We build 12 to 48 V battery wiring for vehicles, boats and cabins, and fit one main fuse close to each battery.
We need a holder with a cover for one bolt-down MIDI strip fuse, 200,000 a year.

1. Fuse to ISO 8820-5: 41 x 12 mm, blades 0.8 mm thick, 5.5 mm holes 30 mm apart. The body is 16 x 12 x 8 mm, centred on the blade's thickness. Fixing centres 30 ±0.2 mm.
2. Up to 58 V DC and 200 A. The largest fuse gives off about 14 W in continuous duty.
3. M5 ring lugs for cable up to 25 mm², one leaving at each end: 13 mm wide, palm 3 mm thick, barrel 10 mm across and level with the palm underneath.
4. The M5 fastenings are tightened to 4.5 N m and must stand 5 N m. They must not work loose with heat and vibration. Each cable may pull with 100 N.
5. Flat panels, already drilled for two 3.5 mm pan-head screws (head 7 x 2.6 mm) on a diagonal of 41 x 15.2 or 42 x 15 mm. Both must fit.
6. At least 1.5 mm of clearance through air between live metal and the panel or its screws.
7. Room for one shut holder, all projections included: 70 x 33 x 28 mm high. Mass without fuse: 35 g at most.
8. Holders must join in a row without tools, lock, and sit level within 0.5 mm. Each takes 31 mm of the row at most.
9. The cover goes on by hand with under 30 N and comes off with 10 to 40 N. It must not get lost when off, and must last 50 openings.
10. With the cover shut, at least 14 x 9 mm of the fuse's top must be visible.
11. IP20 with the cover shut and both cables fitted. No sealing. Plastics to UL 94 V-0.

# The design

## What the nuts and cables do to the holder

Tightening sets the largest load. At 5 N m an M5 thread pulls about 5 / (0.2 x 0.005) = 5 kN. That force stays for years beside a fuse giving off 14 W, so warm plastic must not lie in its path. The same 5 N m also tries to turn the fastening in the housing. The 100 N cable pull acts at the barrel's axis, above the fuse blade, and tries to tip it.

The current needs no conductor of ours. If each lug lies directly on its blade, 200 A passes face to face and the steel only clamps.

## Choices that shape the layout

| Question | Options | Decision |
|---|---|---|
| What carries the clamp force? | Loose M5 bolts up through a nylon deck; studs with their own steel seat | Studs. An 8 mm bolt head over a 5.3 mm hole bears on 33 mm², so 4.5 kN gives 135 MPa on nylon, which creeps. |
| How is the cover kept? | Hinge on a long side; hinge at an end; strap | Strap. A lid about 15 mm high on a side hinge swings into the next holder. An end hinge must straddle the cable. |
| How is the fuse seen? | Whole cover clear; clear window in a nylon cover | Window. The strap bends to about 9% strain, and polycarbonate yields at about 6%. |

## Stacking up the height

Heights are from the panel.

- The stud's head starts at 4.5 mm, which is its air gap to the panel.
- Hexagon and knurl take 4 mm and a groove 1 mm, which brings the deck to 9.5 mm.
- A 10 mm flange stands 2.5 mm above the deck and puts the fuse's seat at 12.0 mm.
- Half the body's height less half the blade's is 3.6 mm, so the fuse hangs down to 8.4 mm. The pocket's floor under the body's ends is at 8.2 mm, and deeper in the middle.
- Blade and barrel reach 12.0 + 0.8 + 10 = 22.8 mm. The cable opening ends at 22.9 mm.
- Blade, lug, flat washer, spring washer and nut take 0.8 + 3 + 1 + 1.2 + 4 = 10 mm of an 11 mm stud. Its tip is at 23.0 mm, under a ceiling at 23.4 mm.
- The roof's top is at 25.0 mm.

## Studs that neither turn nor settle

The clamp force closes between flange and nut, through metal only. The flat seat is 9.8 mm across around a 5.5 mm hole, or 52 mm², so 5 kN gives 97 MPa on the blade. In the thread, 5,000 N / 14.2 mm² = 352 MPa, against a proof stress of 580 MPa for class 8.8. With torsion from half the torque it is about 450 MPa, below the 640 MPa yield.

Torque goes into the base through an 8 mm hexagon and a 1 mm knurled band of 9.2 mm diameter. If the band took it all, the nylon round it would shear at 5,000 / (π x 9.2 x 1 x 4.6) = 38 MPa. The hexagon shares this. Nylon fills the 8 mm groove and holds the stud against push and pull.

## A base cored from below

As a solid block the base would weigh 51.5 x 27.5 x 9.5 mm x 1.4 g/cm³ = 19 g, more than half the mass allowed. It is therefore a tray with 1 mm walls, a 1.5 mm deck and 0.85 mm ribs. Hexagonal sockets surround the stud heads, and webs tie the screw tubes to sockets and walls.

The 4.2 mm screw holes lie on 41.4 x 14.8 mm. The two drilled patterns are 0.28 and 0.32 mm off these centres, within the 0.35 mm of play. The heads sink into counterbores, below the level of the flanges.

For rows, one long side has two dovetail keys 35 mm apart and the other has matching slots, open at the foot. A catch on one side rides over a step in the neighbour's notch and overlaps it by 0.7 mm.

## A cover that snaps, stays and shows the fuse

Four hooks reach 0.6 mm under ledges in the base. Their lead-ins slope about 30 degrees to the push. Their holding faces slope 75 degrees to the pull, so a firm pull frees them if friction stays below 1 / tan 75° = 0.27; nylon on nylon can exceed that. Sloping returns on the fuse's guard walls steer the cover down.

The strap is 28 mm long, 1.2 mm wide and 0.75 mm thick. Its 7 mm crossbar goes end first through a closed eye of 1.6 x 3.5 mm, then lies across it. Bends take about 4.5 mm, so the rim lifts to 5.5 + 28 - 4.5 = 29 mm. The hooks hang 4.8 mm lower, at 24.2 mm, and clear the stud tips at 23.0 mm. With the cover shut, the slack loops about 9 mm out of the end wall at roughly R4: 0.75 / (2 x 4) = 9% strain.

The window lies flush in a rebate. Two clips catch under ribs across the roof, which are arched over the nuts.

## Made without slides

At 200,000 a year moulds are justified, and every undercut is arranged so that two mould halves suffice.

| Piece | Material | Process | What it asks of the shape |
|---|---|---|---|
| Base | PA6-GF30 V0 | Injection moulding round both studs | Draft; steel passes through the deck to form ledges and eye; stud pitch in the mould allows for shrinkage |
| Cover with strap | PA6 V0 | Injection moulding | Side channels let steel reach the hooks' holding faces; strap straight, on the parting |
| Window | PC V0 | Injection moulding, polished cavity | Barbs stand outside the pane's outline |
| Stud, 2 | Steel 23MnB4, class 8.8, zinc plated | Cold heading; groove, knurl and thread rolled | Thread ends short of the seat |

Bought, two of each: flat washer 5.3 x 12 x 1, spring lock washer DIN 127 B M5, hexagon nut DIN 934 M5 class 8.

## Order of assembly

1. Load two plated studs into the mould and mould the base.
2. Condition the covers in moisture, so that the straps bend without cracking.
3. Snap the window into the cover.
4. Bend the strap into its slot and feed the crossbar through the eye.
5. Add washers and nuts, then try the cover.

## Check against the brief

| Need | Verdict |
|---|---|
| 1 Fuse | Met on size: 0.2 mm under the body. Centres drawn at 30; ±0.2 to be tested on mouldings. |
| 2 Voltage, current and heat | Voltage: see 6. Heating at 200 A to be tested; heat leaves by cables and end openings. |
| 3 Lugs | Not shown: nominal sizes leave only 0.1 mm above the barrel and 0.1 mm each side of the palm. The opening must grow by the lug's tolerances and play; until then the largest lug must lie straight. |
| 4 Torque, loosening, pull | To be tested. Steel stresses are within limits. Still to be worked out: hot nylon under 5 N m and the pull's tipping moment. Spring washers hardly stop loosening by vibration; locking nuts are needed. |
| 5 Screws | Shanks fit both patterns by 0.03 mm, nominally. A full 7 mm head has about 0.02 mm to spare at the bore's floor; to be tested. Holes and bores need room for tolerances. |
| 6 Live gaps | Met: 4.5 mm of air to the panel, at least 2.1 mm from flange to screw head. Between knurl and counterbore stands about 0.85 mm of solid nylon. |
| 7 Room and mass | Met: about 61 x 29.4 x 25 mm with the strap's loop; 27 g. |
| 8 Row | Met on size: 27.5 mm each, level within 0.2 mm. Locking to be tested. |
| 9 Cover | Kept by its strap. Forces to be tested: estimated up to 8 N on, 13 N (moist) to 32 N (dry) off. The pull must be reworked with friction, and the 75 degrees reduced if the faces lock. Fifty openings to be tested. |
| 10 View | Met: 16 x 10.8 mm, the body's full length. |
| 11 IP20, V-0 | Openings too small for a 12 mm finger beside the cable; to be tested. All plastics are V-0 grades; their rating at the strap's 0.75 mm is to be confirmed. |

Three more points stay open. The strap takes a set at 9% strain, and its fatigue life is unknown; if it breaks within fifty openings, it must be thinner. In a row the covers stand rim to rim with no nominal gap, so they cannot be squeezed open and must be pulled; the rims must be narrowed to clear each other. A 25 mm² cable does not carry 200 A for long, so the installer must choose the fuse to suit the cable; the buyer has yet to say whether that will do.

design.py (build123d, millimetres) builds the pieces and their assembly, and ends with product, the parts list, where each made piece names the folder of its shop programs. Its other words: bodies: what moves as one, the first standing still; joins: how the copies of a body hold; joints: a tree, each at 0 in the pose drawn; after: joints that move first; holds_by: the pair that keeps a setting, or hand, or load; stops: copies that meet at the end of a range; order: each copy with the way it comes from, and how far; show: about six seconds of the product at work; stands: false if it is held, hung or bolted down; mounted: what a wall, door or bench holds; set: formed after fitting; comes_out: pulls right out; flexes: a piece that bends as the hinge; yearly: how many are made in a year; spec: the ratings, loads, sizes and flows of such a product; turn: leaves its place by turning; tools: tool points with their payload.

FILE: design.py
"""Bolt-down MIDI fuse holder, 58 V DC, 200 A, with a tethered snap-on cover."""
from math import cos, radians, sin, tan

from build123d import *

LENGTH, WIDTH, CORNER = 51.5, 27.5, 1.2
WALL, THIN = 1.0, 0.85
DRAFT, PLAY = 0.6, 0.1
LEAD_W, LEAD_H = 0.5, 0.9  # chamfers that find the way for the cover

# Base
BASE_H, EDGE = 9.5, 0.25
DECK = 1.5
UNDER_DECK = BASE_H - DECK
RIB_FOOT, RIB_X, RIB_Y, SOCKET_AF, SOCKET_IN = 3.5, 13.2, 4.9, 11, 8.2
RIB_GAP = 1.5  # lets the wall behind the side catch spring
WEB_W, WEB_FOOT, WEB_TURN = 2, 1.5, 128  # tie the screw tubes to their neighbours
POCKET_W, POCKET = 16.2, [(9.6, 0), (9.1, 1.3), (6, 1.3), (4, 2.6)]
GUARD_L, GUARD_H, RETURN_TOP, RETURN_FOOT = 19.6, 6, 10.9, 12.3
GUSSET_H, GUSSET_KNEE = 3, 1.7
LATCH_X, LATCH_W, LATCH_IN, LATCH_OUT = 6.2, 5, 9.9, 12.6  # windows for the cover's hooks
LEDGE_Y, LEDGE_Z, LAND = 11.6, 6.3, 0.6  # the hooks reach 0.6 under these ledges
SCREW_X, SCREW_Y, SCREW_HOLE, SCREW_TUBE = 20.7, 7.4, 4.2, 6.4
BORE_D, BORE_FLOOR, BORE_DRAFT = 7.8, 4.8, 1
KEY_PITCH, KEY_W, KEY_NECK, KEY_OUT, KEY_H, KEY_PLAY = 35, 8, 6.6, 1.9, 6.4, 0.15
NOTCH_W, NOTCH_DEEP, STEP_OUT, STEP_Z = 4.3, 1.1, 0.8, 2.5
CATCH_W, CATCH_OUT, CATCH_Z, CATCH_KNEE, CATCH_TOP = 3.4, 1, STEP_Z + 2 * PLAY, 4.3, 7.2
SLOT_Y, SLOT_W, SLOT_L, DIP_L, DIP = 7.4, 1.8, 2.8, 1, 0.15  # takes the strap
SLOT_FLOOR, EYE_TOP = 2, 5.5  # the slot is walled in but for an eye at its foot, half as long as the strap's crossbar

# Terminals: strip holder 30, M5 x 0.8
STUD_PITCH, THREAD, PITCH, THREAD_L = 30, 5, 0.8, 11
HEAD_Z, HEAD_AF, DIMPLE_D, DIMPLE = 4.5, 8, 6, 0.3
HEAD_H, KNURL_D, KNURL_H, GROOVE_D = 3, 9.2, 1, 8  # moulded in: hexagon and knurl take the torque, the groove a push or pull
SEAT_D = 10  # a flange on the deck carries the fuse's blade, so the clamp closes through metal
SEAT_H = 2.5
FLANGE_Z, SEAT_Z, BLANK_D = BASE_H - HEAD_Z, BASE_H + SEAT_H - HEAD_Z, THREAD - 0.65 * PITCH  # two heights on the stud, and the diameter of its blank
WASHER_D, WASHER_HOLE, WASHER_T = 12, 5.3, 1  # NF E 25-514, series M
SPLIT_D, SPLIT_HOLE, SPLIT_T, SPLIT_GAP = 9.2, 5.1, 1.2, 0.3
NUT_AF, NUT_D, NUT_H, NUT_TURN, BREAK = 8, 9.4, 4, -12, 0.4
CLAMPED = 3.8  # a blade of 0.8 and a 25 mm2 lug of 3

# Cover
COVER_H, COVER_DRAFT, BEVEL = 15.5, 1.5, 1.9
ROOF = 1.6
OPENING_W, OPENING_H = 13.5, 13.4
HOOK_X, CHANNEL_W, CHANNEL_Y, CHANNEL_DRAFT = 5.8, 3.6, 11.4, 1.8
HOOK_W, HOOK_L, BARB = 2.4, 4.8, 0.75
HOLD = 75  # slope of the barbs' holding faces to the pull
HOOK_Y = CHANNEL_Y + PLAY / 2
BARB_Z = BASE_H - LEDGE_Z + PLAY + (HOOK_Y + BARB - LEDGE_Y) / tan(radians(HOLD))
STRAP_Y, STRAP_W, SPUR_AT, SPUR_L = 8.8, 1.2, 2.5, 3
STRAP_L, STRAP_T, BAR_L, BAR_W, BAR_T = 28, 0.75, 7, 1.4, 0.9  # long and thin, to loop outside the shut cover; a crossbar ends it
STRAP_WAY = [(24.6, 7, 10.5), (23.5, 7.4, 4.5), (19.1, 7.4, 1.8), (14, 8, 0.9), (5, 8.5, 1.2)]  # down the slot, through the eye, under the ribs

# Window
PANE_L, PANE_W, PANE_R, PANE_T, PANE_BEVEL = 20.2, 12, 2.2, 1, 0.5
PANE_LEDGE, CLIP_W = 0.6, 7.4
CLIP_T, CLIP_CATCH, CLIP_L, CLIP_BARB = 1.1, 4.2, 5.2, 0.45  # springs 0.35 on an arm of 4.2: 3.3% strain at most
CLIP_ROOM = 0.2  # past the barbs, with the pane on its ledge
KEEPER_T, ARCH_W, ARCH = 0.9, 5.7, 1  # ribs under the roof that the clips catch on, arched over the nuts

SWING, TILT, PIVOT = 171, 12, Vector(26.2, SLOT_Y, 0.5)
LEAN = radians(TILT / 2)
ABOUT = Vector(sin(LEAN), -sin(LEAN) / tan(radians(SWING / 2)), cos(LEAN))  # the axis of the swing
SWUNG = Pos(PIVOT) * Location((0, 0, 0), ABOUT, SWING) * Pos(-PIVOT)
RISE = -(SWUNG * Pos(PLAY - HOOK_X - HOOK_W / 2, 0, BASE_H - HOOK_L)).position.Z / cos(radians(TILT))  # open, above shut
OPEN = SWUNG * Pos(0, 0, BASE_H + RISE)
STRAP_BENDS = 4.5  # what the strap's bends take of its length
LIFT = EYE_TOP + STRAP_L - STRAP_BENDS - BASE_H - RISE  # the strap is taut, and the hooks clear the studs

STUDS = [(side * STUD_PITCH / 2, 0) for side in (-1, 1)]
INSERTS = [Pos(x, y, HEAD_Z) * Rot(0, 0, 30) for x, y in STUDS]
KEYS = [(side * KEY_PITCH / 2, 0) for side in (-1, 1)]
SCREWS = [Rot(0, 0, turn) * Pos(SCREW_X, -SCREW_Y) for turn in (0, 180)]
SIDE, TO_END = WIDTH / 2, LENGTH / 2 - WALL / 2 - SCREW_X
STRAP_ROOT = Vector(LENGTH / 2 + WALL / 2, STRAP_Y, STRAP_T / 2)


def slab(outline, x, thick, foot=0.0, angle=0.0):
    """A plate with the outline (y, z) across x. Its sides draw in by the angle above the height foot."""
    with BuildPart() as plate:
        with BuildSketch(Plane.YZ.offset(x)):
            Polygon(*outline, align=None)
        extrude(amount=thick / 2, both=True)
        if angle:
            draft(faces().filter_by(Axis.X), Plane.XY.offset(foot), angle)
    return plate.part


def four(part):
    """A feature and its mirror images about both centre planes."""
    pair = [part, part.mirror(Plane.YZ)]
    return pair + [one.mirror(Plane.XZ) for one in pair]


def keys(root, height, grow=0.0, angle=DRAFT):
    """The two dovetails that stand on y = root, grown all round, and drafted."""
    half = [(KEY_NECK / 2, root - 2 * WALL), (KEY_NECK / 2, root), (KEY_W / 2, root + KEY_OUT)]
    with BuildPart() as key:
        with BuildSketch():
            Polygon(*half, *[(-x, y) for x, y in half[::-1]], align=None)
            if grow:
                offset(amount=grow, kind=Kind.INTERSECTION)
        extrude(amount=height)
        draft(faces().filter_by(Axis.Z, reverse=True), Plane.XY, angle)
    return [Pos(x, y) * key.part for x, y in KEYS]


def base_block():
    """The base's outside, with the keys that join it to the next holder in a row."""
    with BuildPart() as block:
        with BuildSketch():
            RectangleRounded(LENGTH, WIDTH, CORNER)
        extrude(amount=BASE_H, taper=DRAFT)
        fillet(edges().group_by(Axis.Z)[-1], EDGE)
        add(keys(SIDE, KEY_H))
    return block.part


def base_openings():
    """What is sunk into the base from above: counterbores, strap slot, notch and hook windows."""
    with BuildPart() as sunk:
        with BuildSketch(Plane.XY.offset(BASE_H)), Locations(*SCREWS):
            Circle(BORE_D / 2)
            Rectangle(BORE_D / 2, BORE_D / 2, align=(Align.MIN, Align.MAX))
        extrude(amount=BORE_FLOOR - BASE_H, taper=BORE_DRAFT)
        slot = [(BREAK - SLOT_L, SLOT_FLOOR), (WALL, SLOT_FLOOR), (WALL, BASE_H), (-SLOT_L, BASE_H)]
        add(Pos(LENGTH / 2, SLOT_Y) * Rot(0, 0, -90) * slab(slot, 0, SLOT_W, SLOT_FLOOR, -DRAFT))
        with BuildSketch(Plane.XY.offset(BASE_H)), Locations((LENGTH / 2, SLOT_Y)):
            RectangleRounded(2 * (SLOT_L + DIP_L), SLOT_W, SLOT_W / 3)
        extrude(amount=-DIP)
        with BuildSketch(Plane.XY.offset(STEP_Z)), Locations((0, -SIDE)):
            Rectangle(NOTCH_W, 2 * NOTCH_DEEP)
        extrude(amount=BASE_H - STEP_Z, taper=-DRAFT)
        window = [(LATCH_IN, LEDGE_Z), (LEDGE_Y, LEDGE_Z), (LEDGE_Y, LEDGE_Z + LAND), (LATCH_OUT, UNDER_DECK), (LATCH_OUT, BASE_H), (LATCH_IN, BASE_H)]
        add(four(slab(window, LATCH_X, LATCH_W)))
    return sunk.part


def base_body():
    """The base without the room that its studs take."""
    with BuildPart() as base:
        add(base_block())

        # Cored underside
        with BuildPart(mode=Mode.SUBTRACT):
            with BuildSketch():
                RectangleRounded(LENGTH - 2 * WALL, WIDTH - 2 * WALL, CORNER / 2)
            extrude(amount=UNDER_DECK, taper=DRAFT)
            with BuildSketch(), Locations((0, -SIDE)):
                Rectangle(NOTCH_W + 2 * THIN, 2 * (NOTCH_DEEP + THIN))
            extrude(amount=UNDER_DECK, taper=-DRAFT, mode=Mode.SUBTRACT)
            add(keys(-SIDE, UNDER_DECK, KEY_PLAY + THIN, -DRAFT), mode=Mode.SUBTRACT)
            add(keys(SIDE, KEY_H - WALL, -THIN))
        along = [(0, 0, LENGTH - WALL, THIN)] + [(0, y, 2 * RIB_X, THIN) for y in (-RIB_Y, RIB_Y)]
        across = [(x, 0, THIN, WIDTH - WALL) for x in (-RIB_X, RIB_X)] + [(0, -(WALL + RIB_GAP) / 2, THIN, WIDTH - 2 * WALL - RIB_GAP)]
        for x, y, length, width in along + across:
            with BuildSketch(Plane.XY.offset(RIB_FOOT)), Locations((x, y)):
                Rectangle(length, width)
            extrude(amount=UNDER_DECK - RIB_FOOT, taper=-DRAFT)

        # Sockets, moulded round the studs, take the spanner's torque and keep the live heads off the panel
        with BuildSketch(), Locations(*STUDS):
            RegularPolygon(SOCKET_AF / 2, 6, major_radius=False, rotation=30)
        extrude(amount=UNDER_DECK, taper=-DRAFT)
        with BuildSketch(), Locations(*STUDS):
            RegularPolygon(SOCKET_IN / 2, 6, major_radius=False, rotation=30)
        extrude(amount=HEAD_Z + BREAK, taper=DRAFT, mode=Mode.SUBTRACT)

        # Wells and tubes for the mounting screws
        with BuildSketch(Plane.XY.offset(UNDER_DECK)), Locations(*SCREWS):
            Circle(BORE_D / 2 + THIN)
            with Locations((-WEB_W, 0)):
                Rectangle(TO_END + WEB_W, SIDE - SCREW_Y - WALL / 2, align=(Align.MIN, Align.MAX))
        extrude(amount=BORE_FLOOR - BASE_H, taper=BORE_DRAFT)
        with BuildSketch(), Locations(*SCREWS):
            Circle(SCREW_TUBE / 2)
        extrude(amount=BORE_FLOOR, taper=-DRAFT)
        with BuildSketch(), Locations(SCREWS[0] * Pos(0, -SCREW_TUBE / 2)):  # this tube runs into the wall of a dovetail slot
            Rectangle(SCREW_TUBE / 2, 1.5 * WALL)
        extrude(amount=BORE_FLOOR, taper=-DRAFT)
        for turn in (0, WEB_TURN):
            with BuildSketch(Plane.XY.offset(WEB_FOOT)), Locations(*SCREWS), Locations(Rot(0, 0, turn)):
                Rectangle(TO_END, WEB_W, align=(Align.MIN, Align.CENTER))
            extrude(amount=BORE_FLOOR - WEB_FOOT, taper=-DRAFT)
        with BuildSketch(Plane.XY.offset(BORE_FLOOR)), Locations(*SCREWS):
            Circle(SCREW_HOLE / 2)
        extrude(amount=-BORE_FLOOR, taper=-DRAFT, mode=Mode.SUBTRACT)

        # Stepped pocket for the fuse's body, between two guard walls
        for top, width, grow, mode in ((UNDER_DECK, POCKET_W + 2 * WALL, THIN, Mode.ADD), (BASE_H, POCKET_W, 0, Mode.SUBTRACT)):
            with BuildSketch(Plane.XZ):
                Polygon(*[(-x - grow, top - deep) for x, deep in POCKET], *[(x + grow, top - deep) for x, deep in POCKET[::-1]], align=None)
            extrude(amount=width / 2, both=True, mode=mode)
        with BuildSketch(Plane.XY.offset(BASE_H)), GridLocations(0, POCKET_W + WALL, 1, 2):
            Rectangle(GUARD_L, WALL)
        extrude(amount=GUARD_H, taper=DRAFT)
        guard, crest = (POCKET_W + WALL) / 2, BASE_H + GUARD_H
        end_return = [(guard, BASE_H), (RETURN_FOOT, BASE_H), (RETURN_TOP, crest), (guard, crest)]
        with BuildPart(mode=Mode.PRIVATE) as guide:
            add(slab(end_return, (GUARD_L - WALL) / 2, WALL, BASE_H, DRAFT))
            top = faces().sort_by(Axis.Z)[-1]
            chamfer(top.edges().sort_by(Axis.X)[0], LEAD_W, LEAD_H, reference=top)
        add(four(guide.part))
        gusset = [(guard, BASE_H), (LATCH_IN, BASE_H), (LATCH_IN, BASE_H + GUSSET_KNEE), (guard, BASE_H + GUSSET_H)]
        add(four(slab(gusset, HOOK_X, THIN)))

        # Walls round the strap's slot: two cheeks, and a back that ends above the eye
        with BuildSketch(Plane.XY.offset(SLOT_FLOOR)), Locations((LENGTH / 2 - WALL / 2, SLOT_Y)):
            Rectangle(SLOT_L + THIN - WALL / 2, SLOT_W + 2 * THIN, align=(Align.MAX, Align.CENTER))
        extrude(amount=UNDER_DECK - SLOT_FLOOR, taper=-DRAFT)
        with BuildSketch(Plane.XY.offset(EYE_TOP)), Locations((LENGTH / 2 - SLOT_L, SLOT_Y)):
            Rectangle(3 * THIN, SLOT_W - 2 * PLAY)
        extrude(amount=SLOT_FLOOR - EYE_TOP, taper=-DRAFT, mode=Mode.SUBTRACT)

        # Ledges for the cover's hooks
        wall = SIDE - WALL / 2
        add(four(slab([(LEDGE_Y, LEDGE_Z), (wall, LEDGE_Z), (wall, UNDER_DECK), (LEDGE_Y, UNDER_DECK)], LATCH_X, LATCH_W)))
        add(base_openings(), mode=Mode.SUBTRACT)

        # A neighbour's keys slide up into the slots, and its catch snaps over the step in the notch
        add(keys(-SIDE, KEY_H + 2 * PLAY, KEY_PLAY), mode=Mode.SUBTRACT)
        back = NOTCH_DEEP - SIDE
        lead_in = [(-SIDE, 0), (back, 0), (back - STEP_OUT, STEP_Z - LAND), (back - STEP_OUT, STEP_Z), (-SIDE, STEP_Z)]
        add(slab(lead_in, 0, NOTCH_W), mode=Mode.SUBTRACT)
        catch = [(wall, CATCH_Z), (SIDE + CATCH_OUT, CATCH_Z), (SIDE + CATCH_OUT - 2 * PLAY, CATCH_KNEE), (SIDE - PLAY, CATCH_TOP), (wall, CATCH_TOP)]
        add(slab(catch, 0, CATCH_W, CATCH_Z, DRAFT))
    return base.part


def make_base():
    with BuildPart() as base:
        add(base_body())
        with Locations(*INSERTS):
            add(make_stud(), mode=Mode.SUBTRACT)
    return base.part


def hood(inset=0.0, height=COVER_H, bevel=BEVEL):
    """The cover's drafted, bevelled box."""
    lean = (height - bevel) * tan(radians(COVER_DRAFT))
    with BuildPart() as box:
        for z, step in ((0, inset), (height - bevel, inset + lean), (height, inset + lean + bevel)):
            with BuildSketch(Plane.XY.offset(z)):
                RectangleRounded(LENGTH - 2 * step, WIDTH - 2 * step, CORNER - inset / 2)
        loft(ruled=True)
    return box.part


def bent_strap_line():
    """The strap's way as it lies threaded into the base. Its slack draws out into a loop when the cover is shut."""
    way = [Plane(OPEN).to_local_coords(Vector(point)) for point in STRAP_WAY]
    return Edge.make_spline([STRAP_ROOT, *way], tangents=[Vector(1, 0, 0), (way[-1] - way[-2]).normalized()], scale=False).trim_to_length(0, STRAP_L)


def strap(line):
    """The strap along a line, with its thickened root, a stop spur and the crossbar."""
    def across(at):
        ahead = line % (at / STRAP_L)
        return Plane(line @ (at / STRAP_L), x_dir=Vector(0, 1, 0) - ahead * ahead.Y, z_dir=ahead)

    with BuildPart() as band:
        for at in range(0, STRAP_L + 1, 2):
            with BuildSketch(across(at)):
                Rectangle(STRAP_W, STRAP_T)
        loft()
        with BuildSketch(Plane.XZ.offset(-STRAP_Y)), Locations((STRAP_ROOT.X, 0)):
            Polygon((0, 0), (0, STRAP_T), (-WALL, 2 * STRAP_T), (-WALL, 0), align=None)
        extrude(amount=STRAP_W / 2, both=True)
        with BuildSketch(across(SPUR_AT)):
            Rectangle(SPUR_L, BAR_T, align=(Align.MAX, Align.CENTER))
        extrude(amount=THIN / 2, both=True)
        with BuildSketch(across(STRAP_L)):
            Rectangle(BAR_L, BAR_T)
        extrude(amount=BAR_W / 2, both=True)
    return band.part


def make_cover(straight=False):
    """The strap is moulded straight, and bent when it is threaded into the base."""
    with BuildPart() as cover:
        add(hood())
        with BuildPart(mode=Mode.SUBTRACT):
            add(hood(WALL, COVER_H - ROOF, BEVEL - WALL))
            with BuildPart(mode=Mode.SUBTRACT):
                with BuildSketch(), GridLocations(2 * HOOK_X, WIDTH, 2, 2):
                    Rectangle(CHANNEL_W + 2 * THIN, 2 * (SIDE - CHANNEL_Y + THIN))
                extrude(amount=COVER_H, taper=-CHANNEL_DRAFT)
                chamfer(edges().group_by(Axis.Z)[0].filter_by(Axis.Y), THIN / 2)

        # Channels, whose floors run on below the rim as hooks: 30 degrees to go on; a firm pull or a squeeze of the sides frees them
        with BuildSketch(), GridLocations(2 * HOOK_X, WIDTH, 2, 2):
            Rectangle(CHANNEL_W, 2 * (SIDE - CHANNEL_Y))
        extrude(amount=COVER_H, taper=-CHANNEL_DRAFT, mode=Mode.SUBTRACT)
        back, throat = CHANNEL_Y - THIN, BARB / tan(radians(HOLD)) - BARB_Z
        hook = [(back, 0), (CHANNEL_Y, 0), (HOOK_Y, throat), (HOOK_Y + BARB, -BARB_Z), (HOOK_Y, -HOOK_L), (back + PLAY, -HOOK_L)]
        add(four(slab(hook, HOOK_X, HOOK_W, 0, -COVER_DRAFT)))

        # Cable openings, flared at the rim
        jamb = [(OPENING_W / 2 + LEAD_W, 0), (OPENING_W / 2, LEAD_H), (OPENING_W / 2 - OPENING_H * tan(radians(COVER_DRAFT)), OPENING_H)]
        add([slab(jamb + [(-y, z) for y, z in jamb[::-1]], side * LENGTH / 2, 6 * WALL) for side in (-1, 1)], mode=Mode.SUBTRACT)

        # Rebate for the window, its ledge cut away at the clips
        with BuildSketch(Plane.XY.offset(COVER_H)):
            RectangleRounded(PANE_L + 2 * PLAY, PANE_W + 2 * PLAY, PANE_R + PLAY)
        extrude(amount=-PANE_T, mode=Mode.SUBTRACT)
        chamfer(faces().sort_by(Axis.Z)[-1].inner_wires()[0].edges(), PANE_BEVEL)
        with BuildSketch(Plane.XY.offset(COVER_H - PANE_T)):
            RectangleRounded(PANE_L - 2 * PANE_LEDGE, PANE_W - 2 * PANE_LEDGE, PANE_R - PANE_LEDGE)
            Rectangle(PANE_L + 2 * PLAY, CLIP_W + 2 * PLAY)
        extrude(amount=PANE_T - ROOF, mode=Mode.SUBTRACT)

        # A rib at each end of the window keeps its clip, and stiffens the roof so that the hooks hold
        ceiling, foot, wall = COVER_H - ROOF, COVER_H - PANE_T - CLIP_CATCH + CLIP_ROOM, SIDE - WALL
        half = [(ARCH_W / 2, ceiling - ARCH), (ARCH_W / 2, foot), (wall, foot), (wall, ceiling)]
        add([slab(half + [(-y, z) for y, z in half[::-1]], side * (PANE_L / 2 + PLAY + KEEPER_T / 2), KEEPER_T, ceiling, -DRAFT) for side in (-1, 1)])
        add(strap(Edge.make_line(STRAP_ROOT, STRAP_ROOT + (STRAP_L, 0, 0)) if straight else bent_strap_line()))
    return cover.part


def make_window():
    end, knee = PANE_L / 2, PANE_L / 2 + CLIP_CATCH * tan(radians(DRAFT))
    with BuildPart() as window:
        with BuildSketch():
            RectangleRounded(PANE_L, PANE_W, PANE_R)
        extrude(amount=PANE_T, taper=COVER_DRAFT)

        # Clips, blended into the pane; their barbs are left out in the middle, where the nuts stand
        inner, crest = end - CLIP_T, end + CLIP_BARB
        clip = [(inner - 3 * PLAY, 0), (inner, -3 * PLAY), (inner + PLAY / 2, -CLIP_L), (knee, -CLIP_L),
                (crest, -CLIP_CATCH - 2 * PLAY), (crest, -CLIP_CATCH), (knee, -CLIP_CATCH), (end, 0)]
        with Locations(Rot(0, 0, 90), Rot(0, 0, -90)):
            add(slab(clip, 0, CLIP_W, 0, -DRAFT))
        with BuildSketch(), GridLocations(2 * knee + WALL, 0, 2, 1):
            Rectangle(WALL, ARCH_W - 2 * BREAK)
        extrude(amount=-CLIP_L, mode=Mode.SUBTRACT)
    return window.part


def stud_outline(neck):
    """Half section from the head's dimple to the root of the shank. The neck is rolled down to the groove."""
    knurl, seat, shank = KNURL_D / 2, SEAT_D / 2, BLANK_D / 2
    return [(0, DIMPLE), (DIMPLE_D / 2, DIMPLE), (DIMPLE_D / 2 + DIMPLE, 0), (HEAD_AF / 2, 0), (knurl, BREAK),
            (knurl, HEAD_H + KNURL_H), (neck / 2, HEAD_H + KNURL_H), (neck / 2, FLANGE_Z), (seat, FLANGE_Z),
            (seat, SEAT_Z - 2 * PLAY), (seat - PLAY, SEAT_Z), (shank + 2 * PLAY, SEAT_Z), (shank, SEAT_Z + 2 * PLAY)]


def make_stud():
    start, tip = SEAT_Z + PITCH, SEAT_Z + THREAD_L
    with BuildPart() as stud:
        with BuildSketch(Plane.XZ):
            Polygon(*stud_outline(GROOVE_D), (BLANK_D / 2, start), (THREAD / 2, start + 2 * PLAY), (THREAD / 2, tip - BREAK), (THREAD / 2 - BREAK, tip), (0, tip), align=None)
        revolve(axis=Axis.Z)
        with BuildSketch():
            Circle(SEAT_D / 2)
            RegularPolygon(HEAD_AF / 2, 6, major_radius=False, mode=Mode.SUBTRACT)
        extrude(amount=HEAD_H, mode=Mode.SUBTRACT)
    return stud.part


def make_washer():
    with BuildPart() as washer:
        with BuildSketch():
            Circle(WASHER_D / 2)
            Circle(WASHER_HOLE / 2, mode=Mode.SUBTRACT)
        extrude(amount=WASHER_T)
    return washer.part


def make_split_washer():
    """Drawn pressed flat; free, it stands twice as high."""
    with BuildPart() as washer:
        with BuildSketch():
            Circle(SPLIT_D / 2)
            Circle(SPLIT_HOLE / 2, mode=Mode.SUBTRACT)
        extrude(amount=SPLIT_T)
        with Locations(Location((0, SPLIT_D / 2, SPLIT_T / 2), (0, 30, 0))):
            Box(SPLIT_GAP, SPLIT_D, 4 * SPLIT_T, mode=Mode.SUBTRACT)
    return washer.part


def make_nut():
    with BuildPart() as nut:
        with BuildSketch():
            Circle(NUT_D / 2)
            Circle(THREAD / 2, mode=Mode.SUBTRACT)
        extrude(amount=NUT_H)
        chamfer(edges().filter_by(GeomType.CIRCLE).group_by(SortBy.RADIUS)[-1], (NUT_D - NUT_AF) / 2 + PLAY)
        chamfer(edges().filter_by(GeomType.CIRCLE).group_by(SortBy.RADIUS)[0], BREAK)
        with BuildSketch():
            RegularPolygon(NUT_AF / 2, 6, major_radius=False)
        extrude(amount=NUT_H, mode=Mode.INTERSECT)
    return nut.part


WASHER_Z = BASE_H + SEAT_H
NUT_Z = WASHER_Z + WASHER_T + SPLIT_T

if __name__ == "__main__":
    stud, washer, split_washer, nut = make_stud(), make_washer(), make_split_washer(), make_nut()
    assembly = Compound(children=[
        Location() * make_base(),  # Base-1
        *[place * stud for place in INSERTS],  # Stud
        *[Pos(x, y, WASHER_Z) * washer for x, y in STUDS],  # Washer
        *[Pos(x, y, WASHER_Z + WASHER_T) * split_washer for x, y in STUDS],  # Split washer
        *[Pos(x, y, NUT_Z) * Rot(0, 0, NUT_TURN) * nut for x, y in STUDS],  # Nut
        OPEN * make_cover(),  # Cover-1
        OPEN * Pos(0, 0, COVER_H - PANE_T) * make_window(),  # Window-1
    ])

UP = [0, 0, 1]
NUT_RUN = 360 * (WASHER_Z + THREAD_L - NUT_Z) / PITCH
product = {
    "name": "MIDI fuse holder with cover",
    "yearly": 200000,
    "pieces": {
        "Base": {"folder": "base", "material": "PA6-GF30 V0", "finish": "black plastic"},
        "Cover": {"folder": "cover", "material": "PA6 V0", "finish": "black plastic", "set": True},  # its strap is bent in after fitting
        "Window": {"folder": "window", "material": "PC V0", "finish": "clear"},
        "Stud": {"folder": "stud", "material": "bolt steel 23MnB4", "finish": "zinc steel"},
        "Washer": {"bought": "flat washer M5, 5.3 x 12 x 1", "material": "mild steel", "finish": "zinc steel"},
        "Split washer": {"bought": "spring lock washer M5, DIN 127 B, 5.1 x 9.2 x 1.2", "material": "spring steel", "finish": "zinc steel"},
        "Nut": {"bought": "hexagon nut M5, DIN 934, class 8", "material": "mild steel", "finish": "zinc steel",
                "threads": [{"male": False, "d": THREAD, "pitch": PITCH, "from": [0, 0, 0], "to": [0, 0, NUT_H]}]},
    },
    "bodies": {"base": ["Base-1"], "cover": ["Cover-1", "Window-1"], "nut 1": ["Nut-1"], "nut 2": ["Nut-2"]},
    "joins": [["Base-1", "Stud-1", "overmould"], ["Base-1", "Stud-2", "overmould"], ["Window-1", "Cover-1", "snap"]],
    "joints": [
        # The cover has no axis or guide: a hand leads it, and the taut strap ends its lift.
        # Only the strap flexes: shut, it loops at R4, which conditioned nylon bears as in a cable tie
        {"name": "cover", "type": "turn-slide", "on": "base", "moves": "cover", "at": PIVOT, "axis": UP, "about": ABOUT,
         "range": {"slide": [-RISE, LIFT], "turn": [-SWING, 0]}, "after": {"cover.slide": LIFT, "cover.turn": -SWING},
         "flexes": "Cover-1", "holds_by": ["Cover-1", "Base-1"]},  # held when shut; open, it only rests or hangs
        *[{"name": f"nut {n}", "type": "screw", "on": "base", "moves": f"nut {n}", "at": [x, y, NUT_Z], "axis": UP, "pitch": PITCH,
           "range": [0, NUT_RUN], "comes_out": True, "holds_by": [f"Nut-{n}", f"Split washer-{n}"]} for n, (x, y) in enumerate(STUDS, 1)],
    ],
    "stops": [{"joint": f"nut {n}", "at": 0, "between": [f"Nut-{n}", f"Split washer-{n}"]} for n in (1, 2)]
    + [{"joint": "cover.slide", "at": -RISE, "between": ["Cover-1", "Base-1"]}],
    "order": [
        {"put": ["Stud-1", "Stud-2"]},
        {"put": ["Base-1"], "from": UP, "travel": 25},  # moulded round the studs, not slid on
        {"group": "lid", "steps": [{"put": ["Cover-1"]}, {"put": ["Window-1"], "from": Plane(OPEN).z_dir, "travel": 8}]},
        {"put": ["@lid"], "from": UP, "travel": 25},  # then the strap is bent down, and its crossbar is fed end first through the eye
        *[{"put": [f"{name}-1", f"{name}-2"], "from": UP, "travel": 13} for name in ("Washer", "Split washer", "Nut")],
    ],
    "show": [
        {"move": {f"nut {n}": 360 * CLAMPED / PITCH for n in (1, 2)}, "seconds": 1},
        {"move": {"nut 1": 0, "nut 2": 0}, "seconds": 1},
        {"move": {"cover.slide": LIFT}, "seconds": 0.8},
        {"move": {"cover.turn": -SWING}, "seconds": 2},
        {"move": {"cover.slide": -RISE}, "seconds": 1.2},
    ],
    "stands": False,
    "mounted": ["Base-1"],
    "spec": {
        "mates": [["Base-1", "strip holder 30", [0, 0, WASHER_Z], UP]],
        # To change the fuse, the cover is pulled off, both nuts are undone and the fuse is lifted out
        "swap": {"pull": UP, "grip": "Cover-1", "release": "nut 1", "live": False, "tools": True},
        # The fault current is the fuse's, the loss is without the fuse's own, and IP20 needs the cover shut on both cables
        "volts": 58, "amps": 200, "hz": 0, "ka": 1, "watts_lost": 2, "cooling": "AN", "ip": 20, "grams": 27,
        "loads": [{"on": "Stud-1", "newtons": 100, "way": [-1, 0, 0], "at": [-STUD_PITCH / 2, 0, WASHER_Z]}, {"joint": "nut 1", "newton_metres": 5}],
    },
}
